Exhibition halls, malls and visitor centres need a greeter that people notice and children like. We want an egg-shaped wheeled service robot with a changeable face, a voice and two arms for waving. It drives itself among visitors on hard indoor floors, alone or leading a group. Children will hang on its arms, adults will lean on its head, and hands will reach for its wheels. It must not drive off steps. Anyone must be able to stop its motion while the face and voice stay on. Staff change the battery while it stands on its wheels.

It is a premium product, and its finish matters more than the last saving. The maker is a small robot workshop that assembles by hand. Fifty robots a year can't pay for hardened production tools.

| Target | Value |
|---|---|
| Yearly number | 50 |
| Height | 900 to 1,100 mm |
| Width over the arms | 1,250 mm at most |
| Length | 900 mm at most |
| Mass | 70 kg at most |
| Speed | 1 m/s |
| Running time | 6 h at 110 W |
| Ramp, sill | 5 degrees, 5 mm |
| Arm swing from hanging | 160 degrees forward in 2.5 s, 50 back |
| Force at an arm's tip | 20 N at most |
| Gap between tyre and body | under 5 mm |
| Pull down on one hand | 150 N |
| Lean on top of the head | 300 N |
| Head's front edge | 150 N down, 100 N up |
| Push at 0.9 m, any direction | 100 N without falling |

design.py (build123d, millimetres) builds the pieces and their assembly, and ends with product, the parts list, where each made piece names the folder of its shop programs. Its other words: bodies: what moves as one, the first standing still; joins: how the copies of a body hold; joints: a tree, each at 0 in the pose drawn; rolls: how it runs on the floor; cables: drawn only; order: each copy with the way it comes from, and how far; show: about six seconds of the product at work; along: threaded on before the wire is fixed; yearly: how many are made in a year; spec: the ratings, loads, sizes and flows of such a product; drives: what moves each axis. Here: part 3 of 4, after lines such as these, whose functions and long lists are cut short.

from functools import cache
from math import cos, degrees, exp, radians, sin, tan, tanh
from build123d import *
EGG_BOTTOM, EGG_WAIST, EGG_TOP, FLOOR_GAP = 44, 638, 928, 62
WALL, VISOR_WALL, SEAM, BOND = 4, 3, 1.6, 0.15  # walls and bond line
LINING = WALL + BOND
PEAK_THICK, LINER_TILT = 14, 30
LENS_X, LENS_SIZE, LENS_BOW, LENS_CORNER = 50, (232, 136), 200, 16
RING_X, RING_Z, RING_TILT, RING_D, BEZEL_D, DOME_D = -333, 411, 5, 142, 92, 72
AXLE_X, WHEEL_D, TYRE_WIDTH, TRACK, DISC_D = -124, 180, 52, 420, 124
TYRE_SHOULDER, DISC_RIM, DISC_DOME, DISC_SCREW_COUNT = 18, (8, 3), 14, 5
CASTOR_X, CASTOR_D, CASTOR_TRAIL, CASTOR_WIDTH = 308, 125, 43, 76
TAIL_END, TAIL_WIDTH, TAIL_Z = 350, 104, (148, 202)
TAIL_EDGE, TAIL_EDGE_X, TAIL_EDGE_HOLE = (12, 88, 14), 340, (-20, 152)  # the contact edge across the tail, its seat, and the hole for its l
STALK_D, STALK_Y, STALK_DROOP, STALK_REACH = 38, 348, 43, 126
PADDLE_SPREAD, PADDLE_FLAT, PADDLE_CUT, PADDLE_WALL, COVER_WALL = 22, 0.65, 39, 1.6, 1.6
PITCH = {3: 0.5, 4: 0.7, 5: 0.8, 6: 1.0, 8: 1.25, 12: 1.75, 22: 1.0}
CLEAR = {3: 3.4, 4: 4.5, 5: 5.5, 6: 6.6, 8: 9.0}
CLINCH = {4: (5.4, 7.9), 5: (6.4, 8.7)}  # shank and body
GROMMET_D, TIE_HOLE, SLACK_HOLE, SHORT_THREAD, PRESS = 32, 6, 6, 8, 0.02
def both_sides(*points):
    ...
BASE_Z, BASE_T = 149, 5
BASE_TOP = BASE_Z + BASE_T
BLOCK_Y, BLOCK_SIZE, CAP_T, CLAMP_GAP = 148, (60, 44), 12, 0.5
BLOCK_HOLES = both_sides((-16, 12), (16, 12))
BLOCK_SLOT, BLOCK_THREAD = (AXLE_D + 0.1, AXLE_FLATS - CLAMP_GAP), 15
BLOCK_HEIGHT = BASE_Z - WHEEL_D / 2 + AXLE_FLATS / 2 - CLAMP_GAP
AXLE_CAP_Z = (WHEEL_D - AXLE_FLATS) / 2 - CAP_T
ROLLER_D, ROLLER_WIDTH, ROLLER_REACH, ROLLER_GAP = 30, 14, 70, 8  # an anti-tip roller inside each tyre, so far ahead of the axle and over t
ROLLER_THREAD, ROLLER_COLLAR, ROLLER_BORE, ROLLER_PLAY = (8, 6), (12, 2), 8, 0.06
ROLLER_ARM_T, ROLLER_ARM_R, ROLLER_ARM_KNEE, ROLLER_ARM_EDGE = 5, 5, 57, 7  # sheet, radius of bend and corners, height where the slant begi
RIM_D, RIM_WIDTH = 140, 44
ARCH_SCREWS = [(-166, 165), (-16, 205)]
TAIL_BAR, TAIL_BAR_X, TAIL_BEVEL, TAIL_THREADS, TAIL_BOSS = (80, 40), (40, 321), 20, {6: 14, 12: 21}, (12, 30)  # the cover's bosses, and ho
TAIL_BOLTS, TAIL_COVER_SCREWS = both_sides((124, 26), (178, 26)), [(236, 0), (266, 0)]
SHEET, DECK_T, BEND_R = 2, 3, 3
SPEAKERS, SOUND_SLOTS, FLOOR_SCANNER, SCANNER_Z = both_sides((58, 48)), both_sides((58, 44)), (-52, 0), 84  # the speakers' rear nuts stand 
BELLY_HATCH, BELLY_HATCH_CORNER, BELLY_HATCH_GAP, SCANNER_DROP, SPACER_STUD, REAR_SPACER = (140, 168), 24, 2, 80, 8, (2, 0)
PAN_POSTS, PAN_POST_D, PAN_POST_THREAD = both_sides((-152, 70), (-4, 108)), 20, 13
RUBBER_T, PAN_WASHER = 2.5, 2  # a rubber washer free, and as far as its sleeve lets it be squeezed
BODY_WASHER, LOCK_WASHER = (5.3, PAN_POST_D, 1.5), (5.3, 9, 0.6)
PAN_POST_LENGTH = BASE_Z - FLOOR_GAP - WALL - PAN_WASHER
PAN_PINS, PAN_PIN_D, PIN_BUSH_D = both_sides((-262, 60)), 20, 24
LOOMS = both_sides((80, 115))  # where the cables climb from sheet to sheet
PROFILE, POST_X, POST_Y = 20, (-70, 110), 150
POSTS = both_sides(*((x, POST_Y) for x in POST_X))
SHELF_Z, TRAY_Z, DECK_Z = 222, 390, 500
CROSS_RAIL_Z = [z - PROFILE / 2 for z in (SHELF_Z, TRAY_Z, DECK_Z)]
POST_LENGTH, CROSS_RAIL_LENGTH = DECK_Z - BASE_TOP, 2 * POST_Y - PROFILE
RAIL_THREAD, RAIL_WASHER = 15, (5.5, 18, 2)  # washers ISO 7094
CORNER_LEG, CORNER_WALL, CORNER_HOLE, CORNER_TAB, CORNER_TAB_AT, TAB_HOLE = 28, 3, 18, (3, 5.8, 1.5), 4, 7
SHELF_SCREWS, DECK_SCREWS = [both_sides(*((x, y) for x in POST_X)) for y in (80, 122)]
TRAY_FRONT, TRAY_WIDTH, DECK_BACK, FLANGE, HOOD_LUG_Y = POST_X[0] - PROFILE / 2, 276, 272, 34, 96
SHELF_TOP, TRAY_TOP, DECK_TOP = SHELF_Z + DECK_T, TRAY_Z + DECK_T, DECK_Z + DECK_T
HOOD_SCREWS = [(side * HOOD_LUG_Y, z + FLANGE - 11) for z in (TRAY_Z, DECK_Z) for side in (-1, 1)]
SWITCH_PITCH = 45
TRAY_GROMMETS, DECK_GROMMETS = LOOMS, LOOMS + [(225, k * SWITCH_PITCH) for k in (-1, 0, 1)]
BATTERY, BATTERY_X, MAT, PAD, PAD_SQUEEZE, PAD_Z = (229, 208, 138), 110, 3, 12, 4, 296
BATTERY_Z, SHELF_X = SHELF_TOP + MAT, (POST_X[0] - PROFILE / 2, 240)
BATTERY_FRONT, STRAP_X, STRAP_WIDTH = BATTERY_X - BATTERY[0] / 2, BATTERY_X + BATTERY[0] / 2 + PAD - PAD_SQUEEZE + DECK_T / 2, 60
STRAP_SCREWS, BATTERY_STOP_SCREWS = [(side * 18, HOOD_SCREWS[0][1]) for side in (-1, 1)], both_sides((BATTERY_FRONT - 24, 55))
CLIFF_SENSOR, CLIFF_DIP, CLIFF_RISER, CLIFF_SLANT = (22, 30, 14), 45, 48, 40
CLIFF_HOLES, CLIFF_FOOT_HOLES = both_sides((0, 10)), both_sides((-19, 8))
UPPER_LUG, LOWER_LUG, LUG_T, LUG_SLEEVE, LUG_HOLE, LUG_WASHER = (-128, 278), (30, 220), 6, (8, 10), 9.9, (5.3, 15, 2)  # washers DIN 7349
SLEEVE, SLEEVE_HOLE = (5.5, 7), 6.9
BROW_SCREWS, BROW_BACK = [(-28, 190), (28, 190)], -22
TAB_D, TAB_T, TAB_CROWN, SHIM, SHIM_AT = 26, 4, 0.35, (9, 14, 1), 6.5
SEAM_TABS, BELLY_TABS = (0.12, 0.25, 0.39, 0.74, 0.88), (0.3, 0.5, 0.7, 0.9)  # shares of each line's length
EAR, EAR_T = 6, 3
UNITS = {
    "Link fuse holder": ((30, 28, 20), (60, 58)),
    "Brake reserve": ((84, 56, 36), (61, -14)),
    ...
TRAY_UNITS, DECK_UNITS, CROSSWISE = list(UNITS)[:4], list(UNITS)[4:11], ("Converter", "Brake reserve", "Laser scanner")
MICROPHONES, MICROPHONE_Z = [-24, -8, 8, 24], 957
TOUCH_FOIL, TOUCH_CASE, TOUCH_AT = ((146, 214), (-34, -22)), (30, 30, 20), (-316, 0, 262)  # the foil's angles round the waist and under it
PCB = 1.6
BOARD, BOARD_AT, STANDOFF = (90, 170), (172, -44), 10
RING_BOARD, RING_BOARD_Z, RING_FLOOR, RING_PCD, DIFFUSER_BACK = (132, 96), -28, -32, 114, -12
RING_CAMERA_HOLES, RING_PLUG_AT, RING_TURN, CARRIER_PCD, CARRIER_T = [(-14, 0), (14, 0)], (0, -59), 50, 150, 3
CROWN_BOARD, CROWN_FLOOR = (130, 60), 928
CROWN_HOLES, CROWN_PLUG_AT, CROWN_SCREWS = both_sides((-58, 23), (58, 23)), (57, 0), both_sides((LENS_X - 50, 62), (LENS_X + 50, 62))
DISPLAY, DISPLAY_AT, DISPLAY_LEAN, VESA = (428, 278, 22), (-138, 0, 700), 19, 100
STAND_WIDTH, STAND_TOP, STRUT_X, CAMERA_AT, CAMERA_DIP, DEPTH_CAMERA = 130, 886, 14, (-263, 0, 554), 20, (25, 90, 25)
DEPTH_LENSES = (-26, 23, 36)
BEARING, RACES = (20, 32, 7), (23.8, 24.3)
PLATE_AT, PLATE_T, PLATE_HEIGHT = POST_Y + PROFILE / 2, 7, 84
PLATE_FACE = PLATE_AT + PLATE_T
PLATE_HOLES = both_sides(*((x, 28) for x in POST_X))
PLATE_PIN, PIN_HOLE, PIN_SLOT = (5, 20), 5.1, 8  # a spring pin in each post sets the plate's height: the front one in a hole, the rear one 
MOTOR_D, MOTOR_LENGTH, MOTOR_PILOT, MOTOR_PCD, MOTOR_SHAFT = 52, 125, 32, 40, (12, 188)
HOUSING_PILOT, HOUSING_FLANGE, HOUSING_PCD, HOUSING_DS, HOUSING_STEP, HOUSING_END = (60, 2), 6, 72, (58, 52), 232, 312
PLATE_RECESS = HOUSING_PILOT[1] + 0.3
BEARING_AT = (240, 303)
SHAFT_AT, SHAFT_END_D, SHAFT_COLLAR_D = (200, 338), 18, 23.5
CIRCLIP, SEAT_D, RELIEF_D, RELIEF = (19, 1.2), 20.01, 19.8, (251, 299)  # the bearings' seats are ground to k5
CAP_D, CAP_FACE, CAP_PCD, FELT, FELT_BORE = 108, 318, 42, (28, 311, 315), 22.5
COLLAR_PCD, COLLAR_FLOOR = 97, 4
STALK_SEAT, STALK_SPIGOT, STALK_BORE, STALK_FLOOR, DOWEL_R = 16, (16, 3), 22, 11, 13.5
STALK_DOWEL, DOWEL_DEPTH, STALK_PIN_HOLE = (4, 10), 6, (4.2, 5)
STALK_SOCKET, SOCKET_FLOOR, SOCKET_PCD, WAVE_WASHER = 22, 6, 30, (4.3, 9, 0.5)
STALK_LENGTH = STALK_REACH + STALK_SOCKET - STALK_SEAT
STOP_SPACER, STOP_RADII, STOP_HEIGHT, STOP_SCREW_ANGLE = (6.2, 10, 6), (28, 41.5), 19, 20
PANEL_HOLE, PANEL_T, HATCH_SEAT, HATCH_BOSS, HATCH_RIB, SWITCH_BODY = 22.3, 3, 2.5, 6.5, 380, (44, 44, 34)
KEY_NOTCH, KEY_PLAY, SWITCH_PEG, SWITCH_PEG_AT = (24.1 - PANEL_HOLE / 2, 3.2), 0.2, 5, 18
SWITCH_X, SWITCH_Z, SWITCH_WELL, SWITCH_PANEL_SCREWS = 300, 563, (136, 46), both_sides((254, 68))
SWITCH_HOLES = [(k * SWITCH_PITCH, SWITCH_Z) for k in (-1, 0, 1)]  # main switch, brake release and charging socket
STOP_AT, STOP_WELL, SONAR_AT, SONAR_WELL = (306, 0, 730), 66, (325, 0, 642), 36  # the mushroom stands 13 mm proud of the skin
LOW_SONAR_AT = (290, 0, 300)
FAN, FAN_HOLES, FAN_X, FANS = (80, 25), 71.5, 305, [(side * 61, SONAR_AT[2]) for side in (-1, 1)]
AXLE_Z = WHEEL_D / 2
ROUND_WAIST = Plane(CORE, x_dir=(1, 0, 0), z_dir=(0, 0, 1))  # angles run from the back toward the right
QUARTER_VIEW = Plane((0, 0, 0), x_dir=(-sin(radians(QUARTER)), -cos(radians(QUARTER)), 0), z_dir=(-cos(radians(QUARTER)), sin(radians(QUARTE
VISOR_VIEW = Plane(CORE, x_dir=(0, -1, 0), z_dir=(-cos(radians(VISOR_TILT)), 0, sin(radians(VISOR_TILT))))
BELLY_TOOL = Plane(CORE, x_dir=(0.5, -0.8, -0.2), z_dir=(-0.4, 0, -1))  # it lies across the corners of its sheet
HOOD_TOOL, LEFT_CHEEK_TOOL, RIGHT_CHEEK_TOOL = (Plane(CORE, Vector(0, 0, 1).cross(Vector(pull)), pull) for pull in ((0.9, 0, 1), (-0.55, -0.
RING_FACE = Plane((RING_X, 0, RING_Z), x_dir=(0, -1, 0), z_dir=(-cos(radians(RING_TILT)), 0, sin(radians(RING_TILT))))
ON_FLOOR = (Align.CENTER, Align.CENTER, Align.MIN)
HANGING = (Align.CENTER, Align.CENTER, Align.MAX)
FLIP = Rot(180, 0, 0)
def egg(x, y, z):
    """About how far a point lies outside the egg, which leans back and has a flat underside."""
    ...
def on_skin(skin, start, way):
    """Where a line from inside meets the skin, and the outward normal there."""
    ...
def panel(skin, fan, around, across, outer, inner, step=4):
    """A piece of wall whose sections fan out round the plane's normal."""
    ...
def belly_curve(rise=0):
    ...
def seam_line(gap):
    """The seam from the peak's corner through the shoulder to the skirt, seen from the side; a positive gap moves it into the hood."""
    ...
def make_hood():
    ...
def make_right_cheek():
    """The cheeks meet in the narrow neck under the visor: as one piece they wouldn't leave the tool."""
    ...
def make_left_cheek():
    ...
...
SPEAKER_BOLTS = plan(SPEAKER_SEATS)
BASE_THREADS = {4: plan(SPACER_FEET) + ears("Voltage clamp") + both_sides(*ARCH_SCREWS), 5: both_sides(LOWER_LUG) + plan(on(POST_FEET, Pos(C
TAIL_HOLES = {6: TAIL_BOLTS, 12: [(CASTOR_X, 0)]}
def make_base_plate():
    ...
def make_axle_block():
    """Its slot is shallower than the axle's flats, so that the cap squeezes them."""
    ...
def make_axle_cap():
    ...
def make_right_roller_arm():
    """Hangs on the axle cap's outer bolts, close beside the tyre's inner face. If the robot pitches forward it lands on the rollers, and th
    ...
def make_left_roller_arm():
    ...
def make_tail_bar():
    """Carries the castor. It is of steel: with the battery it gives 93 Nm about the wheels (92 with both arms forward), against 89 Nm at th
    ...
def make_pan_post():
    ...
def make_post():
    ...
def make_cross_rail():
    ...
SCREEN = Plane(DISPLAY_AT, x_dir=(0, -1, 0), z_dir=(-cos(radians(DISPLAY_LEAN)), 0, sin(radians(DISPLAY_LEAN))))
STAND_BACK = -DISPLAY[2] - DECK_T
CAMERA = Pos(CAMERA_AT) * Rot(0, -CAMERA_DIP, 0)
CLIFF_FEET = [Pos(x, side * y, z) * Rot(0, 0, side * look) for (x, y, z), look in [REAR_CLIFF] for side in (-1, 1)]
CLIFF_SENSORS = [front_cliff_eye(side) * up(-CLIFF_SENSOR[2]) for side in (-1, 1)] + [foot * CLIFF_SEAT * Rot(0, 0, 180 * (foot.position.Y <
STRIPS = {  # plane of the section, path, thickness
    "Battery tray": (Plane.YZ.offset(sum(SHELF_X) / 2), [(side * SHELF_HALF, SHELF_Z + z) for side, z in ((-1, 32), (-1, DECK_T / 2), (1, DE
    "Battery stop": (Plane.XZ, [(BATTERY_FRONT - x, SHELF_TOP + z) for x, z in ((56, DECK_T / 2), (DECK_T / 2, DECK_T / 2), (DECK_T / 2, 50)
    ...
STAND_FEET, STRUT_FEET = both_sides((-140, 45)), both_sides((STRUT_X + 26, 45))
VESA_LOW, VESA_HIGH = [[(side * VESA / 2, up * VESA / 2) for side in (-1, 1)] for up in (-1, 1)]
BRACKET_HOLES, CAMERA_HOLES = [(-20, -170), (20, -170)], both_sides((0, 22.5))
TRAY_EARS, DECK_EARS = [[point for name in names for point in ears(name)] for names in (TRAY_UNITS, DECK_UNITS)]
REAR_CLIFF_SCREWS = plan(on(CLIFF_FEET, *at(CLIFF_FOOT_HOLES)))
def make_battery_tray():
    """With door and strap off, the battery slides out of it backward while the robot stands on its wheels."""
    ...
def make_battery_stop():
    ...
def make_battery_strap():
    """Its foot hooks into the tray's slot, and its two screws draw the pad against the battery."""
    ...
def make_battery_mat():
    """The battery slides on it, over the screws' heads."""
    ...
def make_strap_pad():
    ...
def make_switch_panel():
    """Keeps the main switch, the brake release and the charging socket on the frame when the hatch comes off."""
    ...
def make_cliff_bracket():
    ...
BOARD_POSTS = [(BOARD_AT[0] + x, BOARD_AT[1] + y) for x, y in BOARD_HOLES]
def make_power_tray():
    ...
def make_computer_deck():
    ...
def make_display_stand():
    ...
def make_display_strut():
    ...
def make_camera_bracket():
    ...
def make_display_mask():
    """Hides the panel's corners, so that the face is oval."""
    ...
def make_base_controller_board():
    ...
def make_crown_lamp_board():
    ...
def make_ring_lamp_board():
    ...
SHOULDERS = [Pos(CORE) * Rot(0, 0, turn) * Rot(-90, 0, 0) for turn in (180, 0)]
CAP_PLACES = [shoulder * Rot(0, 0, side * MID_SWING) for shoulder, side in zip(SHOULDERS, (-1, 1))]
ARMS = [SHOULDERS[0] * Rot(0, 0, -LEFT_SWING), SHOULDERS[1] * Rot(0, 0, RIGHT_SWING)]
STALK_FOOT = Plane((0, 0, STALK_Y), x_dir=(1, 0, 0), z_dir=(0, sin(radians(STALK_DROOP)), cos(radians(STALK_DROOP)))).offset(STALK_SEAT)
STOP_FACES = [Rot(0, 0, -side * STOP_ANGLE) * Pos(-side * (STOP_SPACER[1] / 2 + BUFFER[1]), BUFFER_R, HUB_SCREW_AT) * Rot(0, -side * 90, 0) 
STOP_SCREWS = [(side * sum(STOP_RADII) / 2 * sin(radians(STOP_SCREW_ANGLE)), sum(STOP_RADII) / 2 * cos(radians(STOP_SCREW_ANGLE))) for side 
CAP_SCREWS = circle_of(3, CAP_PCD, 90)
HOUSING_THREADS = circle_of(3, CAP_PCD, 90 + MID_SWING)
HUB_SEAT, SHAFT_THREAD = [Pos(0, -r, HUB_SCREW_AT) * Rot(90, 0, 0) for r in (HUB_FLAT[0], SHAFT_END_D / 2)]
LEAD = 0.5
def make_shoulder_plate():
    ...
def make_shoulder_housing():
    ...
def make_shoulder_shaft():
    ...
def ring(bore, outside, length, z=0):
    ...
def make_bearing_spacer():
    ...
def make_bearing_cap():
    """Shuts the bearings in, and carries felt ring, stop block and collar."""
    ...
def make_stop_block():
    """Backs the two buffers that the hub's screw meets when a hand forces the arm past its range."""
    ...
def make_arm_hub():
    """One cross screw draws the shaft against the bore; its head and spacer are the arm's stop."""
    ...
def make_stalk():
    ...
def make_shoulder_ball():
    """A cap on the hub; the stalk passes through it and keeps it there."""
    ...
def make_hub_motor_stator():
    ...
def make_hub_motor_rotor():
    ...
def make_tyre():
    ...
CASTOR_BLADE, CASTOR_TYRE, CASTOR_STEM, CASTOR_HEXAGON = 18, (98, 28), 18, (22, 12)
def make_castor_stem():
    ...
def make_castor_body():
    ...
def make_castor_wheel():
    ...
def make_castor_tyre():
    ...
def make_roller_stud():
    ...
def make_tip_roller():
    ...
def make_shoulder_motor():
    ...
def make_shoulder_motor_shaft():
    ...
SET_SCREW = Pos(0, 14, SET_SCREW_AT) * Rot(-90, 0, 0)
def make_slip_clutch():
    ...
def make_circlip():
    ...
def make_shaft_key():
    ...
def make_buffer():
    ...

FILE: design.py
PORTS = {  # each socket's side (along x) and place across
    "Wheel driver": {"left motor": (-1, -30), "right motor": (-1, 30), "power": (1, 16), "clamp": (1, 55), "bus": (1, -20), "release": (1, -44)},
    "Voltage clamp": {"link": (-1, 10)},
    "Link fuse holder": {"in": (1, 8), "out": (1, -8)},
    "Converter": {"in": (1, 20), "navigation": (1, 0), "router": (1, -20), "face": (-1, 20), "display": (-1, -20)},
    "Brake reserve": {"in": (1, 15), "out": (1, -15)},
    "Inertial sensor": {"data": (1, 0)},
    "Fuse block": {"in": (-1, -32), "converter": (-1, -12), "reserve": (-1, 8), "amplifier": (-1, 28), "wheels": (1, 13), "shoulders": (1, 33), "board": (1, -12)},
    "Contactor": {"wheels in": (1, 15), "shoulders in": (1, 2), "coil": (1, -15), "wheels": (-1, 18), "left shoulder": (-1, -6), "right shoulder": (-1, 6), "link": (-1, -18)},
    "Navigation computer": {"power": (-1, -24), "bus": (-1, 40), "router": (-1, -42), "scanner": (-1, 8), "floor scanner": (-1, 24), "camera": (-1, -8)},
    "Face computer": {"power": (-1, 22), "sound": (-1, 42), "camera": (-1, -8), "router": (-1, -40), "microphones": (-1, -24), "display": (-1, 8)},
    "Router": {"power": (1, 0), "navigation": (1, -16), "face": (1, 16)},
    "Amplifier": {"power": (1, -16), "in": (1, 10), "left": (-1, -12), "right": (-1, 12)},
    "Microphone array": {},
    "Laser scanner": {"data": (1, 18)},
    "Speaker": {"in": (1, 0)},
}
SOCKET_SIZE, SOCKET_Z = (6, 11, 9), 15


def boxed_unit(name, fins=0):
    """A case with two ears, sockets and cooling fins."""
    (length, width, height), _ = UNITS[name]
    with BuildPart() as unit:
        with BuildSketch():
            RectangleRounded(length, width, 3)
        extrude(amount=height)
        with BuildSketch():
            RectangleRounded(min(length - 6, 40), width + 4 * EAR, 3)
            with Locations(*ears(name, (0, 0))):
                Circle(1.8 if length < 30 else 2.4, mode=Mode.SUBTRACT)
        extrude(amount=EAR_T)
        for side, y in PORTS[name].values():
            with Locations((side * (length + SOCKET_SIZE[0]) / 2, y, min(height / 2, SOCKET_Z))):
                Box(*SOCKET_SIZE)
        if fins:
            with Locations((0, 0, height)):
                with GridLocations(0, (width - 10) / fins, 1, fins):
                    Box(length, (width - 10) / fins - 3, 6, align=HANGING, mode=Mode.SUBTRACT)
    return unit.part


def make_fuse_block():
    with BuildPart() as block:
        add(boxed_unit("Fuse block"))
        with Locations((0, 0, UNITS["Fuse block"][0][2])):
            with GridLocations(32, 22, 2, 3):
                Box(19, 5, 8, align=ON_FLOOR)
    return block.part


def make_link_fuse_holder():
    with BuildPart() as holder:
        add(boxed_unit("Link fuse holder"))
        with Locations((0, 0, UNITS["Link fuse holder"][0][2])):
            with GridLocations(0, 16, 1, 2):
                Box(11, 4, 4, align=ON_FLOOR)
    return holder.part

def make_nose_touch_sensor():
    """A foil inside the belly pan, which senses a body through the wall, and its small case."""
    behind_pan = lambda outer, inner: panel(egg, ROUND_WAIST, *TOUCH_FOIL, outer, inner)
    with BuildPart() as sensor:
        with Locations(TOUCH_AT):
            Box(*TOUCH_CASE, align=(Align.MAX, Align.CENTER, Align.CENTER))
        add(behind_pan(-30, LINING + 0.5), mode=Mode.SUBTRACT)
        add(behind_pan(LINING, LINING + 1))
    return sensor.part


def make_tail_contact_edge():
    with BuildPart() as edge:
        Box(*TAIL_EDGE, align=(Align.MIN, Align.CENTER, Align.MIN))
        fillet(edge.edges().filter_by(Axis.Z).group_by(Axis.X)[-1], 10)
        chamfer(edge.edges().group_by(Axis.Z)[-1].sort_by(Axis.X)[1:], 6)
    return edge.part


def make_laser_scanner():
    with BuildPart() as scanner:
        add(boxed_unit("Laser scanner"))
        Cylinder(25, 42, align=ON_FLOOR)
    return scanner.part


def make_microphone_array():
    with BuildPart() as array:
        add(boxed_unit("Microphone array"))
        Box(*SOCKET_SIZE, align=HANGING)
        with Locations(at([(0, y) for y in MICROPHONES], UNITS["Microphone array"][0][2])):
            drilled(4, 1)
    return array.part


def make_speaker():
    with BuildPart() as speaker:
        add(boxed_unit("Speaker"))
        with Locations((0, 0, UNITS["Speaker"][0][2])):
            Cone(10, 33, 12, align=HANGING, mode=Mode.SUBTRACT)
    return speaker.part


def make_cliff_sensor():
    with BuildPart() as sensor:
        Box(*CLIFF_SENSOR, align=ON_FLOOR)
        with Locations((0, (CLIFF_SENSOR[1] + SOCKET_SIZE[0]) / 2, CLIFF_SENSOR[2] / 2)):
            Box(*SOCKET_SIZE, rotation=(0, 0, 90))
        with Locations(up(CLIFF_SENSOR[2])):
            drilled(10, 1)
        with Locations(under(CLIFF_HOLES)):
            drilled(3, 5)
    return sensor.part


BATTERY_PORTS = {name: (BATTERY[0] / 2 + 12, y, 90) for name, y in (("out", -SWITCH_PITCH), ("charge", SWITCH_PITCH), ("data", 75))}


def make_battery():
    with BuildPart() as battery:
        with BuildSketch():
            RectangleRounded(*BATTERY[:2], 8)
        extrude(amount=BATTERY[2])
        fillet(battery.edges().group_by(Axis.Z)[-1], 4)
        with Locations(*BATTERY_PORTS.values()):
            Box(12, 24, 14, align=(Align.MAX, Align.CENTER, Align.CENTER))
        with Locations((BATTERY[0] / 2, 0, BATTERY[2] - 20)):
            Box(50, 100, 22, mode=Mode.SUBTRACT)  # grip
    return battery.part


DISPLAY_PORTS = [(-100, -70), (100, -70)]


def make_display():
    with BuildPart() as display:
        Box(*DISPLAY[:2], 12, align=HANGING)
        Box(260, 190, DISPLAY[2], align=HANGING)
        Box(DISPLAY[0] - 20, DISPLAY[1] - 23, 1, align=HANGING, mode=Mode.SUBTRACT)
        with Locations(under(VESA_LOW + VESA_HIGH, -DISPLAY[2])):
            drilled(4, 11)
        with Locations(at(DISPLAY_PORTS, -DISPLAY[2])):
            Box(18, 9, 6, align=HANGING)
    return display.part


def make_depth_camera():
    with BuildPart() as camera:
        with BuildSketch(Plane.YZ):
            RectangleRounded(*DEPTH_CAMERA[1:], 10, align=(Align.CENTER, Align.MIN))
        extrude(amount=DEPTH_CAMERA[0] / 2, both=True)
        with Locations(under([(y, DEPTH_CAMERA[2] / 2) for y in DEPTH_LENSES], -DEPTH_CAMERA[0] / 2, Plane.YZ)):
            drilled(10, 1)
        with Locations(under(CAMERA_HOLES)):
            drilled(3, 5)
    return camera.part


def make_ring_camera():
    with BuildPart() as camera:
        Box(38, 38, 24, align=ON_FLOOR)
        turned([(0, 24), (7, 24), (7, 38), (12, 40), (12, 46), (7, 49), (0, 50)])  # lens with M12 x 0.5 mount
        with Locations(under(RING_CAMERA_HOLES)):
            drilled(3, 6)
    return camera.part


def make_camera_dome_window():
    with BuildPart() as dome:
        with Locations((0, 0, -5)):
            Sphere(DOME_D / 2, rotation=(0, 90, 0))
            Sphere(DOME_D / 2 - 2, rotation=(0, 90, 0), mode=Mode.SUBTRACT)
        split(bisect_by=Plane.XY.offset(-4))
    return dome.part


def make_fan():
    with BuildPart() as fan:
        with BuildSketch():
            RectangleRounded(FAN[0], FAN[0], 4)
            Circle(FAN[0] / 2 - 2, mode=Mode.SUBTRACT)
            Circle(16)
            with PolarLocations(26, 7):
                Rectangle(27, 3, rotation=20)
            with GridLocations(FAN_HOLES, FAN_HOLES, 2, 2):
                Circle(CLEAR[4] / 2, mode=Mode.SUBTRACT)
        extrude(amount=FAN[1])
    return fan.part


BARREL, SWITCH_NECK = [(0, -36), (10, -36), (10, -16), (11, -16), (11, 0)], 10


def make_stop_button():
    with BuildPart() as button:
        turned([*BARREL, (15, 0), (15, 10), (10, 10), (10, 18), (20, 18), (20, 26), (14, 30), (0, 31)])
        key_lug()
    return button.part


def make_main_switch():
    with BuildPart() as switch:
        with Locations(up(-PANEL_T)):
            Box(*SWITCH_BODY, align=HANGING)
            Cylinder(11, SWITCH_NECK, align=ON_FLOOR)
            Box(5, 19, SWITCH_NECK + 12, align=ON_FLOOR)
        with Locations(up(-KEY_PLAY)):
            key_lug()
            with Locations((SWITCH_PEG_AT, 0)):
                Cylinder(SWITCH_PEG / 2, PANEL_T, align=HANGING)
    return switch.part


def make_charging_socket():
    with BuildPart() as socket:
        turned([*BARREL, (15, 0), (15, 5), (9.5, 5), (9.5, -8), (8, -8), (8, 4), (0, 4)])
        key_lug()
        with Locations(at(circle_of(3, 8), 4)):
            drilled(2.5, 12)
    return socket.part


def make_brake_release_switch():
    with BuildPart() as switch:
        turned([*BARREL, (15, 0), (15, 6), (10, 8), (0, 8)])
        key_lug()
        Box(20, 2.5, 24, align=ON_FLOOR)
    return switch.part


def make_sonar_sensor():
    with BuildPart() as sonar:
        turned([*BARREL, (14, 0), (14, 2), (8, 4), (0, 4)])
    return sonar.part


def make_panel_nut():
    with BuildPart() as nut:
        with BuildSketch():
            RegularPolygon(13.5, 6, major_radius=False)
            Circle(11, mode=Mode.SUBTRACT)
        extrude(amount=5)
    return nut.part


# ---------------------------------------------------------------- standard parts
def socket_screw(d, length, head, key):
    with BuildPart() as screw:
        turned([(0, -length), (0.38 * d, -length), (d / 2, 0.12 * d - length), (d / 2, 0), *head, (0, head[-1][1])])
        with BuildSketch(Plane.XY.offset(head[-1][1])):
            RegularPolygon(key / 2, 6, major_radius=False)
        extrude(amount=-0.55 * head[-1][1], mode=Mode.SUBTRACT)
    return screw.part


@cache
def cap_screw(d, length):
    across, key = {4: (7, 3), 5: (8.5, 4), 6: (10, 5), 8: (13, 6)}[d]
    return socket_screw(d, length, [(across / 2, 0), (across / 2, 0.9 * d), (0.45 * across, d)], key)


@cache
def button_screw(d, length):
    return socket_screw(d, length, [(0.95 * d, 0), (0.95 * d, 0.08 * d), (0.86 * d, 0.22 * d), (0.42 * d, 0.55 * d)], {3: 2, 4: 2.5, 5: 3}[d])


def make_set_screw():
    with BuildPart() as screw:
        turned([(0, -8), (1.25, -8), (2, -7.25), (2, 0), (0, 0)])
        with BuildSketch():
            RegularPolygon(1, 6, major_radius=False)
        extrude(amount=-2.5, mode=Mode.SUBTRACT)
    return screw.part


@cache
def make_lock_nut():
    """ISO 10511 M4, with a nylon insert."""
    with BuildPart() as nut:
        turned([(2, 0), (3.5, 0), (4.1, 0.45), (4.1, 2.75), (3.5, 3.2), (3.3, 3.2), (2.8, 5), (2, 5)])
        with BuildSketch():
            RegularPolygon(3.5, 6, major_radius=False)
        extrude(amount=5, mode=Mode.INTERSECT)
    return nut.part


@cache
def clinch_nut(d):
    shank, body = CLINCH[d]
    with BuildPart() as nut:
        turned([(d / 2, -0.9), (shank / 2, -0.9), (shank / 2, 0), (body / 2, 0), (body / 2, 2), (d / 2, 2)])
    return nut.part


@cache
def make_slot_nut():
    """Its origin lies in the profile's face; it runs along y."""
    with BuildPart() as nut:
        with BuildSketch(Plane.XZ):
            half = [(3.2, -5.4), (5.2, -3.3), (5.2, -1.8), (2.95, -1.8), (2.95, -0.6)]
            Polygon(*half, *[(-x, z) for x, z in reversed(half)], align=None)
        extrude(amount=6, both=True)
        drilled(5, 6)
    return nut.part


CORNER_SEATS = [Pos(CORNER_HOLE, 0, 0) * Rot(0, 0, 90), up(CORNER_HOLE) * Rot(0, 90, 0) * Rot(0, 0, 90)]  # on the rail or base, and on the post


@cache
def make_corner_bracket():
    """Its legs lie along x and z, each with a tab that enters the slot."""
    web = CORNER_LEG - CORNER_WALL
    with BuildPart() as bracket:
        with BuildSketch(Plane.XZ):
            Polygon((0, 0), (CORNER_LEG, 0), (CORNER_LEG, CORNER_WALL), (CORNER_WALL, CORNER_LEG), (0, CORNER_LEG), align=None)
        extrude(amount=PROFILE / 2, both=True)
        with Locations((CORNER_WALL, 0, CORNER_WALL)):
            Box(web, PROFILE - 2 * CORNER_WALL, web, align=(Align.MIN, Align.CENTER, Align.MIN), mode=Mode.SUBTRACT)
        with Locations(Pos(CORNER_TAB_AT, 0, 0), up(CORNER_TAB_AT) * Rot(0, 90, 0)):
            Box(*CORNER_TAB, align=HANGING)
        with Locations(on(CORNER_SEATS, FLIP)):
            drilled(SLACK_HOLE, CORNER_WALL)
    return bracket.part


def make_scanner_spacer():
    with BuildPart() as spacer:
        with BuildSketch():
            RegularPolygon(4, 6, major_radius=False)
        extrude(amount=SCANNER_DROP)
        Cylinder(2, SPACER_STUD, align=HANGING)
        with Locations(up(SCANNER_DROP)):
            drilled(4, SHORT_THREAD)
    return spacer.part


def grommet(sheet, d=GROMMET_D):
    hole = d / 2
    with BuildPart() as piece:
        turned([(hole - 2, -2), (hole + 2, -2), (hole + 2, 0), (hole, 0), (hole, sheet), (hole + 2, sheet), (hole + 2, sheet + 2), (hole - 2, sheet + 2)])
    return piece.part


def make_plate_pin():
    d, length = PLATE_PIN
    with BuildPart() as pin:
        add(dowel(d, length))
        Cylinder(0.3 * d, length, align=ON_FLOOR, mode=Mode.SUBTRACT)
        Box(d, 0.6, length, align=(Align.MIN, Align.CENTER, Align.MIN), mode=Mode.SUBTRACT)
    return pin.part


def dowel(d, length):
    with BuildPart() as pin:
        Cylinder(d / 2, length, align=ON_FLOOR)
        chamfer(pin.edges().filter_by(GeomType.CIRCLE), d / 10)
    return pin.part


# ---------------------------------------------------------------- where each copy stands
def tab_places(side):
    """Each tab's x points across its seam, away from the cheek."""
    places = []
    for line, shares, plane, way in ((seam_line(0), SEAM_TABS, Plane.XZ, Vector(0, 1, 0)), (belly_curve(), BELLY_TABS, QUARTER_VIEW.offset(100), QUARTER_VIEW.z_dir)):
        for t in shares:
            start, ray, away = (Vector(v.X, side * v.Y, v.Z) for v in (plane.from_local_coords(line @ t), way, plane.y_dir * (line % t).X - plane.x_dir * (line % t).Y))
            point, normal = on_skin(egg, start, ray)
            places.append(Plane(point, away - normal * away.dot(normal), normal).offset(-WALL - BOND / 2).location)
    return places


TAB_PLACES = tab_places(-1) + tab_places(1)
WHEELS = [Pos(AXLE_X, side * TRACK / 2, AXLE_Z) * Rot(0, 0, turn) * Rot(-90, 0, 0) for side, turn in ((-1, 180), (1, 0))]
ROLLERS = on(ROLLER_SEATS, up(ROLLER_COLLAR[1] + ROLLER_WIDTH / 2))
CASTOR = Pos(CASTOR_X, 0, 0)
CASTOR_WHEEL = CASTOR * Pos(CASTOR_TRAIL, 0, CASTOR_D / 2) * Rot(90, 0, 0)
PLATES = [SHOULDERS[0] * Rot(0, 0, 180), SHOULDERS[1]]
STALKS = on(ARMS, STALK_FOOT.location)
PADDLES = on(ARMS, Rot(90, 0, 0) * Pos(0, STALK_Y + STALK_REACH * cos(radians(STALK_DROOP)), -STALK_REACH * sin(radians(STALK_DROOP))) * Rot(PADDLE_SPREAD, 0, 0))
PADDLE_SEATS = on(STALKS, *at(circle_of(3, SOCKET_PCD, 270), STALK_LENGTH + SOCKET_FLOOR))
CROWN_LAMP = Plane((LENS_X, 0, CROWN_FLOOR + 6))
STOP, SONAR, LOW_SONAR = [Pos(point) * Rot(0, 90, 0) for point in (STOP_AT, SONAR_AT, LOW_SONAR_AT)]
FRONT_STOP = front_stop_face().location
SWITCH, RELEASE, CHARGER = [Pos(SWITCH_X, *hole) * Rot(0, 90, 0) for hole in SWITCH_HOLES]
UNIT_PLACES = {name: [Pos(*middle, TRAY_TOP if name in TRAY_UNITS else DECK_TOP) * Rot(0, 0, -90 * (name in CROSSWISE))] for name, (_, middle) in UNITS.items()}
UNIT_PLACES |= {"Speaker": SPEAKER_PLACES, "Microphone array": at([UNITS["Microphone array"][1]], MICROPHONE_Z)}
UNIT_PLACES |= {"Wheel driver": [Pos(*UNITS["Wheel driver"][1], BASE_Z) * Rot(0, 180, 0)], "Voltage clamp": at([UNITS["Voltage clamp"][1]], BASE_TOP)}
UNIT_PLACES["Laser scanner"].append(Pos(*FLOOR_SCANNER, SCANNER_Z) * FLIP)
RAILS = [(x, z) for z in CROSS_RAIL_Z for x in POST_X]
CROSS_RAILS = [Plane((x, -CROSS_RAIL_LENGTH / 2, z), (1, 0, 0), (0, 1, 0)).location for x, z in RAILS]
RAIL_SEATS = on(CROSS_RAILS, FLIP * up(PROFILE), up(CROSS_RAIL_LENGTH + PROFILE))
RAIL_CORNERS = [Plane((x, side * CROSS_RAIL_LENGTH / 2, z), (0, -side, 0), (0, 0, 1 if z < SHELF_Z else -1)).offset(PROFILE / 2).location for x, z in RAILS for side in (-1, 1)]
CORNERS = RAIL_CORNERS + POST_FEET
LAMP_SEATS = at(circle_of(3, RING_PCD, RING_TURN), RING_BOARD_Z, RING_FACE) + at(CROWN_HOLES, 0, CROWN_LAMP)
MICROPHONE_SEATS = at(ears("Microphone array"), MICROPHONE_Z)
CARRIER_SEATS = under(CARRIER_SCREWS, RING_FLOOR, RING_FACE) + under(CROWN_SCREWS, CROWN_FLOOR)
PAN_SEATS = under(PAN_POSTS, FLOOR_GAP - PAN_WASHER)
STOP_SEATS = on(CAP_PLACES, *at(STOP_SCREWS, CAP_FACE))
LUG_SEATS = {f"{side} {level} lug-1": [Pos(x, k * y, z)] for level, (x, y), z in (("lower", LOWER_LUG, BASE_TOP), ("upper", UPPER_LUG, DECK_TOP)) for side, k in (("Left", -1), ("Right", 1))}
LUG_SEATS |= {"Hatch frame-1": at(HOOD_SCREWS, DECK_BACK, Plane.YZ), "Crown frame-1": under(BROW_SCREWS, STAND_BACK, SCREEN)}
SHEET_SEATS = {"shelf": at(SHELF_SCREWS, SHELF_Z), "tray": at(DECK_SCREWS, TRAY_Z), "deck": at(DECK_SCREWS, DECK_Z)}
BRACKET_SEATS = {"level": on(CORNERS, CORNER_SEATS[0]), "upright": on(CORNERS, CORNER_SEATS[1])}


def raised(seats, z):
    return {key: on(places, up(z)) for key, places in seats.items()}


LOTS = {  # standard parts with several uses: the places for each use, or in each piece
    "Small clinch nut": {"Power tray-1": under(TRAY_EARS + REAR_CLIFF_SCREWS, TRAY_Z), "Computer deck-1": under(DECK_EARS, DECK_Z), "Camera bracket-1": at(BRACKET_HOLES, SHEET - DISPLAY[2], SCREEN)},
    "Large clinch nut": {
        "Power tray-1": under(HOOD_SCREWS[:2] + STRAP_SCREWS, DECK_BACK - DECK_T, Plane.YZ),
        "Computer deck-1": under(HOOD_SCREWS[2:], DECK_BACK - DECK_T, Plane.YZ) + under(both_sides(UPPER_LUG), DECK_Z),
        "Display stand-1": at(STAND_FEET, DECK_TOP + DECK_T) + at(BROW_SCREWS, -DISPLAY[2], SCREEN),
        "Display strut-1": at(STRUT_FEET, DECK_TOP + DECK_T),
        "Battery tray-1": under(BATTERY_STOP_SCREWS, SHELF_Z),
        "Switch panel-1": under(SWITCH_PANEL_SCREWS, DECK_Z - DECK_T),
    },
    "Cover insert": {"Tail cover-1": under(TAIL_COVER_SCREWS, BASE_TOP + TAIL_BOSS[1]), "Hatch frame-1": on(hatch_seats(), up(-HATCH_BOSS)), "Service hatch-1": under(fan_screws(), FAN_X, Plane.YZ), "Belly hatch-1": SCANNER_SEATS},
    "Lug sleeve": LUG_SEATS,
    "Lug washer": raised(LUG_SEATS, LUG_T),
    "Lug screw, thread lock": raised(LUG_SEATS, LUG_T + LUG_WASHER[2]),
    "Slot nut": {"plates": sorted(on(PLATES, *at(PLATE_HOLES, PLATE_AT)), key=lambda place: round(place.position.Z))} | SHEET_SEATS | BRACKET_SEATS | {"level": on(RAIL_CORNERS, CORNER_SEATS[0])},
    "Bracket screw, thread lock": raised(BRACKET_SEATS, CORNER_WALL),
    "Deck screw, thread lock": raised(SHEET_SEATS | {"stop": at(BATTERY_STOP_SCREWS, SHELF_TOP), "panel": at(SWITCH_PANEL_SCREWS, DECK_Z)}, DECK_T),
    "Unit screw": {
        "tray": at(TRAY_EARS, TRAY_TOP + EAR_T) + at(REAR_CLIFF_SCREWS, TRAY_TOP + SHEET),
        "deck": at(DECK_EARS, DECK_TOP + EAR_T),
        "camera": under(BRACKET_HOLES, STAND_BACK, SCREEN),
        "scanner": on(SCANNER_SEATS, up(EAR_T)),
        "clamp": at(ears("Voltage clamp"), BASE_TOP + EAR_T),
    },
    "Sensor screw": {
        **{f"cliff {k}": on([sensor], *under(CLIFF_HOLES, -SHEET)) for k, sensor in enumerate(CLIFF_SENSORS, 1)},
        "camera": on([CAMERA], *under(CAMERA_HOLES, -SHEET)),
        "ring": under(RING_CAMERA_HOLES, RING_FLOOR - CARRIER_T, RING_FACE),
    },
}


def every(name):
    return [place for places in LOTS[name].values() for place in places]


if __name__ == "__main__":
    assembly = Compound(children=[
        HOOD_TOOL.location * make_hood(),  # Hood-1
        Rot(LINER_TILT, 0, 0) * make_left_peak_liner(),  # Left peak liner-1
        Rot(-LINER_TILT, 0, 0) * make_right_peak_liner(),  # Right peak liner-1
        Location() * make_crown_lens(),  # Crown lens-1
        Location() * make_crown_frame(),  # Crown frame-1
        Location() * make_crown_frame_bed(),  # Crown frame bed-1
        Location() * make_crown_lamp_tray(),  # Crown lamp tray-1
        Location() * make_hatch_frame(),  # Hatch frame-1
        Location() * make_hatch_frame_bed(),  # Hatch frame bed-1
        Location() * make_service_hatch(),  # Service hatch-1
        Location() * make_battery_door(),  # Battery door-1
        LEFT_CHEEK_TOOL.location * make_left_cheek(),  # Left cheek-1
        RIGHT_CHEEK_TOOL.location * make_right_cheek(),  # Right cheek-1
        VISOR_VIEW.location * make_visor_window(),  # Visor window-1
        pane_face("oval").location * make_oval_camera_pane(),  # Oval camera pane-1
        pane_face("round").location * make_round_camera_pane(),  # Round camera pane-1
        Location() * make_left_cliff_pocket(),  # Left cliff pocket-1
        Location() * make_right_cliff_pocket(),  # Right cliff pocket-1
        *[place * make_seam_tab() for place in TAB_PLACES],  # Seam tab
        *[place * make_seam_shim() for place in on(TAB_PLACES, Pos(SHIM_AT, 0, -TAB_CROWN - SHIM[2]))],  # Seam shim
        Location() * make_left_upper_lug(),  # Left upper lug-1
        Location() * make_right_upper_lug(),  # Right upper lug-1
        Location() * make_left_lower_lug(),  # Left lower lug-1
        Location() * make_right_lower_lug(),  # Right lower lug-1
        BELLY_TOOL.location * make_belly_pan(),  # Belly pan-1
        FRONT_STOP * make_front_stop_seat(),  # Front stop seat-1
        Location() * make_belly_hatch(),  # Belly hatch-1
        Location() * make_nose_touch_sensor(),  # Nose touch sensor-1
        Location() * make_left_collar(),  # Left collar-1
        Location() * make_right_collar(),  # Right collar-1
        Location() * make_tail_cover(),  # Tail cover-1
        Pos(TAIL_EDGE_X, 0, TAIL_Z[0]) * make_tail_contact_edge(),  # Tail contact edge-1
        RING_FACE.location * make_ring_housing(),  # Ring housing-1
        RING_FACE.location * make_ring_diffuser(),  # Ring diffuser-1
        RING_FACE.location * make_ring_bezel(),  # Ring bezel-1
        RING_FACE.location * make_ring_carrier(),  # Ring carrier-1
        RING_FACE.location * make_camera_dome_window(),  # Camera dome window-1
        RING_FACE.location * up(RING_FLOOR) * make_ring_camera(),  # Ring camera-1
        RING_FACE.location * up(RING_BOARD_Z) * make_ring_lamp_board(),  # Ring lamp board-1
        CROWN_LAMP.location * make_crown_lamp_board(),  # Crown lamp board-1
        up(BASE_Z) * make_base_plate(),  # Base plate-1
        *[place * make_axle_block() for place in at(both_sides((AXLE_X, BLOCK_Y)), BASE_Z - BLOCK_HEIGHT)],  # Axle block
        *[place * make_axle_cap() for place in at(both_sides((AXLE_X, BLOCK_Y)), AXLE_CAP_Z)],  # Axle cap
        Location() * make_left_roller_arm(),  # Left roller arm-1
        Location() * make_right_roller_arm(),  # Right roller arm-1
        *[place * make_roller_stud() for place in ROLLER_SEATS],  # Roller stud
        *[place * make_tip_roller() for place in ROLLERS],  # Tip roller
        *[place * make_hub_motor_stator() for place in WHEELS],  # Hub motor stator
        *[place * make_hub_motor_rotor() for place in WHEELS],  # Hub motor rotor
        *[place * make_tyre() for place in WHEELS],  # Tyre
        *[place * make_hub_disc() for place in on(WHEELS, up(RIM_WIDTH / 2))],  # Hub disc
        Location() * make_left_arch_liner(),  # Left arch liner-1
        Location() * make_right_arch_liner(),  # Right arch liner-1
        up(BASE_TOP) * make_tail_bar(),  # Tail bar-1
        CASTOR * make_castor_stem(),  # Castor stem-1
        CASTOR * make_castor_body(),  # Castor body-1
        CASTOR_WHEEL * make_castor_wheel(),  # Castor wheel-1
        *[CASTOR_WHEEL * up(side * (CASTOR_WIDTH - CASTOR_TYRE[1]) / 2) * make_castor_tyre() for side in (-1, 1)],  # Castor tyre
        *[place * make_pan_post() for place in at(PAN_POSTS, BASE_Z - PAN_POST_LENGTH)],  # Pan post
        Location() * make_battery_tray(),  # Battery tray-1
        Pos(BATTERY_X, 0, SHELF_TOP) * make_battery_mat(),  # Battery mat-1
        Location() * make_battery_stop(),  # Battery stop-1
        Pos(BATTERY_X, 0, BATTERY_Z) * make_battery(),  # Battery-1
        Pos(STRAP_X - DECK_T / 2, 0, PAD_Z) * Rot(0, -90, 0) * make_strap_pad(),  # Strap pad-1
        Location() * make_battery_strap(),  # Battery strap-1
        *[place * make_post() for place in at(POSTS, BASE_TOP)],  # Post
        *[place * make_cross_rail() for place in CROSS_RAILS],  # Cross rail
        *[place * make_corner_bracket() for place in CORNERS],  # Corner bracket
        Location() * make_power_tray(),  # Power tray-1
        Location() * make_computer_deck(),  # Computer deck-1

        Location() * make_switch_panel(),  # Switch panel-1
        Pos(*BOARD_AT, TRAY_Z + STANDOFF) * make_base_controller_board(),  # Base controller board-1
        *[place * boxed_unit("Wheel driver", fins=14) for place in UNIT_PLACES["Wheel driver"]],  # Wheel driver
        *[place * boxed_unit("Voltage clamp", fins=4) for place in UNIT_PLACES["Voltage clamp"]],  # Voltage clamp
        *[place * boxed_unit("Brake reserve") for place in UNIT_PLACES["Brake reserve"]],  # Brake reserve
        *[place * boxed_unit("Converter", fins=6) for place in UNIT_PLACES["Converter"]],  # Converter
        *[place * boxed_unit("Inertial sensor") for place in UNIT_PLACES["Inertial sensor"]],  # Inertial sensor
        *[place * make_fuse_block() for place in UNIT_PLACES["Fuse block"]],  # Fuse block
        *[place * make_link_fuse_holder() for place in UNIT_PLACES["Link fuse holder"]],  # Link fuse holder
        *[place * boxed_unit("Contactor") for place in UNIT_PLACES["Contactor"]],  # Contactor
        *[place * boxed_unit("Navigation computer", fins=11) for place in UNIT_PLACES["Navigation computer"]],  # Navigation computer
        *[place * boxed_unit("Face computer", fins=11) for place in UNIT_PLACES["Face computer"]],  # Face computer
        *[place * boxed_unit("Router") for place in UNIT_PLACES["Router"]],  # Router
        *[place * boxed_unit("Amplifier", fins=5) for place in UNIT_PLACES["Amplifier"]],  # Amplifier
        *[place * make_microphone_array() for place in UNIT_PLACES["Microphone array"]],  # Microphone array
        *[place * make_laser_scanner() for place in UNIT_PLACES["Laser scanner"]],  # Laser scanner
        *[place * make_scanner_spacer() for place in SPACER_FEET],  # Scanner spacer
        *[place * make_speaker() for place in UNIT_PLACES["Speaker"]],  # Speaker
        *[place * make_cliff_sensor() for place in CLIFF_SENSORS],  # Cliff sensor
        *[place * make_cliff_bracket() for place in CLIFF_FEET],  # Cliff bracket
        Location() * make_display_stand(),  # Display stand-1
        Location() * make_display_strut(),  # Display strut-1
        Location() * make_camera_bracket(),  # Camera bracket-1
        CAMERA * make_depth_camera(),  # Depth camera-1
        SCREEN.location * make_display(),  # Display-1
        SCREEN.location * make_display_mask(),  # Display mask-1
        *[place * make_fan() for place in at(FANS, FAN_X - FAN[1], Plane.YZ)],  # Fan
        *[place * make_stop_button() for place in (STOP, FRONT_STOP)],  # Stop button
        SWITCH * make_main_switch(),  # Main switch-1
        RELEASE * make_brake_release_switch(),  # Brake release switch-1
        *[place * make_sonar_sensor() for place in (SONAR, LOW_SONAR)],  # Sonar sensor
        CHARGER * make_charging_socket(),  # Charging socket-1
        *[place * make_panel_nut() for place in [*on([STOP, SONAR, RELEASE, CHARGER], FLIP * up(PANEL_T)), SWITCH, *on([LOW_SONAR, FRONT_STOP], FLIP * up(PANEL_T))]],  # Panel nut
        *[place * make_shoulder_plate() for place in PLATES],  # Shoulder plate
        *[place * make_plate_pin() for place in on(PLATES, *under([(x, 0) for x in POST_X], PLATE_FACE - LEAD))],  # Plate pin
        *[place * make_shoulder_motor() for place in PLATES],  # Shoulder motor
        *[place * make_shoulder_motor_shaft() for place in ARMS],  # Shoulder motor shaft
        *[place * make_slip_clutch() for place in ARMS],  # Slip clutch
        *[place * make_set_screw() for place in on(ARMS, SET_SCREW)],  # Set screw, thread lock
        *[place * make_shoulder_housing() for place in SHOULDERS],  # Shoulder housing
        *[place * make_shoulder_shaft() for place in ARMS],  # Shoulder shaft
        *[place * make_shaft_key() for place in ARMS],  # Shaft key
        *[place * ring(BEARING[0], RACES[0], BEARING[2]) for place in on(ARMS, *map(up, BEARING_AT))],  # Bearing inner ring
        *[place * ring(RACES[1], *BEARING[1:]) for place in on(SHOULDERS, *map(up, BEARING_AT))],  # Bearing outer ring
        *[place * make_bearing_spacer() for place in on(ARMS, up(BEARING_AT[0] + BEARING[2]))],  # Bearing spacer
        *[place * make_circlip() for place in on(ARMS, up(BEARING_AT[0] - CIRCLIP[1]))],  # Circlip
        *[place * make_bearing_cap() for place in CAP_PLACES],  # Bearing cap
        *[place * ring(FELT_BORE, FELT[0], FELT[2] - FELT[1]) for place in on(CAP_PLACES, up(FELT[1]))],  # Felt ring
        *[place * make_stop_block() for place in CAP_PLACES],  # Stop block
        *[place * make_buffer() for place in on(CAP_PLACES, *STOP_FACES)],  # Buffer
        *[place * make_arm_hub() for place in ARMS],  # Arm hub
        *[place * ring(*STOP_SPACER) for place in on(ARMS, HUB_SEAT)],  # Stop spacer
        *[place * cap_screw(6, 40) for place in on(ARMS, HUB_SEAT * up(STOP_SPACER[2]))],  # Hub screw, thread lock
        *[place * dowel(*STALK_DOWEL) for place in on(STALKS, Pos(DOWEL_R, 0, -DOWEL_DEPTH))],  # Stalk dowel
        *[place * make_shoulder_ball() for place in ARMS],  # Shoulder ball
        *[place * make_stalk() for place in STALKS],  # Stalk
        *[place * make_paddle() for place in PADDLES],  # Paddle
        *[place * make_paddle_cover() for place in PADDLES],  # Paddle cover
        *[place * make_palm_cap() for place in PADDLES],  # Palm cap
        *[place * grommet(BASE_T) for place in at(LOOMS, BASE_Z)],  # Base grommet
        *[place * grommet(DECK_T) for place in at(TRAY_GROMMETS, TRAY_Z) + at(DECK_GROMMETS, DECK_Z)],  # Deck grommet
        *[place * grommet(DECK_T, PIN_BUSH_D) for place in at(PAN_PINS, DECK_Z)],  # Pin bush
        *[place * make_slot_nut() for place in every("Slot nut")],  # Slot nut
        *[place * clinch_nut(4) for place in every("Small clinch nut")],  # Small clinch nut
        *[place * clinch_nut(5) for place in every("Large clinch nut")],  # Large clinch nut
        *[place * ring(3, 4.2, STANDOFF) for place in at(BOARD_POSTS, TRAY_Z)],  # Standoff
        *[place * ring(3, 4, 6, -6) for place in LAMP_SEATS + MICROPHONE_SEATS + CARRIER_SEATS],  # Lamp insert
        *[place * ring(4, 5, 8, -8) for place in every("Cover insert")],  # Cover insert
        *[place * ring(*LUG_SLEEVE, LUG_T) for place in every("Lug sleeve")],  # Lug sleeve
        *[place * ring(*LUG_WASHER) for place in every("Lug washer")],  # Lug washer
        *[place * ring(*SLEEVE, LUG_T) for place in STOP_SEATS],  # Stop sleeve
        *[place * ring(*RAIL_WASHER) for place in RAIL_SEATS],  # Rail washer
        *[place * ring(*SLEEVE, WALL + 2 * PAN_WASHER) for place in at(PAN_POSTS, FLOOR_GAP - PAN_WASHER)],  # Pan sleeve
        *[place * ring(SLEEVE[1], PAN_POST_D, RUBBER_T) for place in at(PAN_POSTS, FLOOR_GAP + WALL) + under(PAN_POSTS, FLOOR_GAP)],  # Rubber washer
        *[place * ring(*BODY_WASHER) for place in PAN_SEATS],  # Pan washer
        *[place * ring(*LOCK_WASHER) for place in on(PAN_SEATS, up(BODY_WASHER[2]))],  # Pan lock washer
        *[place * button_screw(5, 20) for place in on(PAN_SEATS, up(BODY_WASHER[2] + LOCK_WASHER[2]))],  # Pan screw
        *[place * button_screw(5, 12) for place in at(PAN_POSTS, BASE_TOP)],  # Pan post screw, thread lock
        *[place * cap_screw(6, 16) for place in at(BLOCK_BOLTS, BASE_TOP)],  # Axle bolt, thread lock
        *[place * cap_screw(6, 25) for place in under(INNER_CAP_BOLTS, AXLE_CAP_Z)],  # Axle cap bolt, thread lock
        *[place * cap_screw(6, 30) for place in under(OUTER_CAP_BOLTS, AXLE_CAP_Z - ROLLER_ARM_T)],  # Roller arm bolt, thread lock
        *[place * button_screw(3, 8) for place in on(WHEELS, *at(DISC_SCREWS, RIM_WIDTH / 2 + DISC_RIM[1]))],  # Disc screw, thread lock
        *[place * button_screw(4, 12) for place in under(both_sides(*ARCH_SCREWS), BASE_Z - LUG_T)],  # Arch screw, thread lock
        *[place * cap_screw(6, 16) for place in under(TAIL_BOLTS, BASE_Z)],  # Tail bolt, thread lock
        *[place * cap_screw(4, 35) for place in under(TAIL_COVER_SCREWS, BASE_TOP)],  # Tail cover screw
        *[place * button_screw(4, 16) for place in SPEAKER_SEATS],  # Speaker bolt
        *[place * make_lock_nut() for place in at(SPEAKER_BOLTS, BASE_TOP)],  # Speaker lock nut
        *[place * button_screw(3, 6) for place in every("Sensor screw")],  # Sensor screw
        *[place * button_screw(3, 8) for place in on(CARRIER_SEATS, up(CARRIER_T)) + on(MICROPHONE_SEATS, up(EAR_T))],  # Carrier screw
        *[place * button_screw(5, 12) for place in at(STRAP_SCREWS, DECK_BACK + DECK_T, Plane.YZ)],  # Strap screw, thread lock
        *[place * cap_screw(5, 16) for place in under(POSTS, BASE_Z)],  # Post screw, thread lock
        *[place * button_screw(5, 35) for place in on(RAIL_SEATS, up(RAIL_WASHER[2]))],  # Rail screw, thread lock
        *[place * button_screw(5, 8) for place in every("Bracket screw, thread lock")],  # Bracket screw, thread lock
        *[place * button_screw(5, 8) for place in every("Deck screw, thread lock")],  # Deck screw, thread lock
        *[place * button_screw(4, 8) for place in every("Unit screw")],  # Unit screw
        *[place * button_screw(3, 6) for place in on(LAMP_SEATS + at(BOARD_POSTS, TRAY_Z + STANDOFF), up(PCB))],  # Board screw
        *[place * button_screw(5, 8) for place in under(STAND_FEET + STRUT_FEET, DECK_Z)],  # Stand screw, thread lock
        *[place * button_screw(4, 12) for place in under(VESA_LOW, STAND_BACK, SCREEN) + under(VESA_HIGH, STAND_BACK - DECK_T, SCREEN)],  # Display screw
        *[place * button_screw(5, 16) for place in every("Lug screw, thread lock")],  # Lug screw, thread lock
        *[place * button_screw(4, 10) for place in on(hatch_seats(), up(-HATCH_SEAT)) + BELLY_HATCH_SEATS],  # Hatch screw
        *[place * cap_screw(4, 30) for place in under(fan_screws(), FAN_X - FAN[1], Plane.YZ)],  # Fan screw
        *[place * cap_screw(5, 12) for place in on(PLATES, *at(PLATE_HOLES, PLATE_FACE))],  # Plate screw, thread lock
        *[place * button_screw(5, 12) for place in on(PLATES, *at(circle_of(4, MOTOR_PCD, 45), PLATE_FACE - PLATE_RECESS))],  # Motor screw, thread lock
        *[place * cap_screw(5, 12) for place in on(SHOULDERS, *at(circle_of(4, HOUSING_PCD, 45), PLATE_FACE + HOUSING_FLANGE))],  # Housing screw, thread lock
        *[place * button_screw(4, 12) for place in on(CAP_PLACES, *at(CAP_SCREWS, CAP_FACE))],  # Cap screw, thread lock
        *[place * button_screw(4, 10) for place in on(CAP_PLACES, *at(circle_of(3, COLLAR_PCD, 90), CAP_FACE + COLLAR_FLOOR))],  # Collar screw
        *[place * cap_screw(5, 12) for place in on(STOP_SEATS, up(LUG_T))],  # Stop screw, thread lock
        *[place * cap_screw(8, 25) for place in on(STALKS, up(STALK_FLOOR))],  # Stalk bolt, thread lock
        *[place * ring(*WAVE_WASHER) for place in PADDLE_SEATS],  # Wave washer
        *[place * button_screw(4, 12) for place in on(PADDLE_SEATS, up(WAVE_WASHER[2]))],  # Paddle screw
    ])


# ---------------------------------------------------------------- the product
YELLOW, WHITE, BLACK, GREY = "#ffae12 paint", "white paint", "black plastic", "light grey plastic"
AL_BAR, AL_SHEET, AL_PROFILE, STEEL = "aluminium 6061-T6", "aluminium 5052-H32", "aluminium 6063-T6", "mild steel S235"
SIDES, VOLTS, TABS = {"left": 1, "right": 2}, 25.6, len(SEAM_TABS + BELLY_TABS)


def made(material, finish, *names, **more):
    return {name: {"folder": name.lower().replace(" ", "_"), "material": material, "finish": finish, **more} for name in names}


def bought(what, finish, material, grams, **more):
    return {"bought": what, "finish": finish, "material": material, "grams": grams, **more}


def threads(d, depth, places, male=False):
    return [{"male": male, "d": d, "pitch": PITCH[d], "from": list(place.position), "to": list((place * up(-depth)).position)} for place in places]


def copies(name, last, first=1):
    return [f"{name}-{k}" for k in range(first, last + 1)]


def batch(name, size, k):
    """The k-th lot of that many copies."""
    return copies(name, k * size, (k - 1) * size + 1)


def joined(how, host, *guests):
    return [[guest, host, how] for guest in guests]


def put(names, way=None, travel=40):
    step = {"put": [names] if isinstance(names, str) else names}
    return step if way is None else step | {"from": list(way), "travel": travel}


def group(name, *steps):
    return {"group": name, "steps": list(steps)}


def outward(place):
    return Plane(place).z_dir


def one_by_one(names, places, travel=20):
    return [put(name, outward(place), travel) for name, place in zip(names, places)]


def lot(name, key):
    """The copies of one of the LOTS."""
    before = sum(len(LOTS[name][other]) for other in list(LOTS[name])[: list(LOTS[name]).index(key)])
    return copies(name, before + len(LOTS[name][key]), before + 1)


def fitted(name, key, travel=20, some=slice(None)):
    """Puts in a lot, or some of it, each copy along its own axis."""
    ways = {}
    for copy, place in list(zip(lot(name, key), LOTS[name][key]))[some]:
        ways.setdefault(tuple(round(v, 6) + 0.0 for v in outward(place)), []).append(copy)
    return [put(names, way, travel) for way, names in ways.items()]


def lug_screws(host, travel=20):
    return fitted("Lug washer", host, travel) + fitted("Lug screw, thread lock", host, travel)


ABOVE, BELOW, FRONT, BEHIND, LEFT, RIGHT = (0, 0, 1), (0, 0, -1), (-1, 0, 0), (1, 0, 0), (0, -1, 0), (0, 1, 0)
HUB_MOTOR = "hub servo motor 180 mm, 24 V 150 W, 5 Nm, 12 Nm peak, with encoder, Hall sensors, spring-applied brake 6 Nm and tyre"
GEAR_MOTOR = "servo gear motor 24 V 40 W, planetary gearbox 50:1, 4 Nm, with absolute encoder and CAN driver"
TWIN_CASTOR = "twin-wheel swivel castor 125 mm, 100 kg, stem M12 with locking patch"
STUD_ROLLER = "polyurethane stud roller 30 x 14 on two sealed ball bearings, 1,500 N static, stud M8 x 6 with hexagon socket and locking patch"
BARREL_THREAD = threads(22, 16, [Location()], male=True)

PIECES = {
    **made("ABS", YELLOW, "Hood", "Left cheek", "Right cheek", "Belly pan"),
    **made("PC", "#15161a plastic", "Visor window"),
    **made("PA12", YELLOW, "Left peak liner", "Right peak liner", "Service hatch", "Battery door", "Left collar", "Right collar", "Paddle", "Front stop seat"),
    **made("PA12", WHITE, "Tail cover", "Hub disc", "Shoulder ball", "Paddle cover", "Palm cap"),
    **made("PA12", "#ffc21f plastic", "Crown lens"),
    **made("PA12", BLACK, "Ring housing", "Ring bezel", "Left arch liner", "Right arch liner", "Left cliff pocket", "Right cliff pocket", "Belly hatch"),
    **made("PA12", GREY, "Crown frame", "Crown lamp tray", "Ring carrier", "Hatch frame", "Seam tab", "Stop block", *(f"{side} {piece}" for side in ("Left", "Right") for piece in ("upper lug", "lower lug"))),
    **made("acrylic", "white plastic", "Ring diffuser"),
    **made("acrylic", "clear", "Oval camera pane", "Round camera pane"),
    **made("ABS", BLACK, "Display mask", "Battery mat", "Seam shim"),
    **made("foam", "black rubber", "Strap pad"),
    **made("FR4", "green plastic", "Base controller board"),
    **made("FR4", "white plastic", "Ring lamp board", "Crown lamp board"),
    **made(STEEL, "black paint", "Base plate", threads=[t for d, points in BASE_THREADS.items() for t in threads(d, BASE_T, at(points, BASE_T))]),
    **made(STEEL, "zinc steel", "Axle cap"),
    **made(STEEL, "black paint", "Left roller arm", threads=threads(ROLLER_THREAD[0], ROLLER_ARM_T, ROLLER_SEATS[:1])),
    **made(STEEL, "black paint", "Right roller arm", threads=threads(ROLLER_THREAD[0], ROLLER_ARM_T, ROLLER_SEATS[1:])),
    **made("steel C45", "blackened steel", "Shoulder shaft", threads=threads(6, SHAFT_END_D, [SHAFT_THREAD])),
    **made(AL_SHEET, "aluminium", *STRIPS),
    **made(AL_PROFILE, "aluminium", "Post", threads=threads(5, RAIL_THREAD, [FLIP])),
    **made(AL_PROFILE, "aluminium", "Cross rail", threads=threads(5, RAIL_THREAD, [FLIP, up(CROSS_RAIL_LENGTH)])),
    **made(AL_BAR, "aluminium", "Axle block", threads=threads(6, BLOCK_THREAD, at(BLOCK_HOLES, BLOCK_HEIGHT) + under(BLOCK_HOLES))),
    **made(STEEL, "black paint", "Tail bar", threads=[t for d, points in TAIL_HOLES.items() for t in threads(d, TAIL_THREADS[d], under(points))]),
    **made(AL_BAR, "aluminium", "Pan post", threads=threads(5, PAN_POST_THREAD, [FLIP, up(PAN_POST_LENGTH)])),
    **made(AL_BAR, "aluminium", "Shoulder plate", threads=threads(5, PLATE_T, at(circle_of(4, HOUSING_PCD, 45), PLATE_FACE))),
    **made(AL_BAR, "aluminium", "Shoulder housing", threads=threads(4, SHORT_THREAD, at(HOUSING_THREADS, HOUSING_END))),
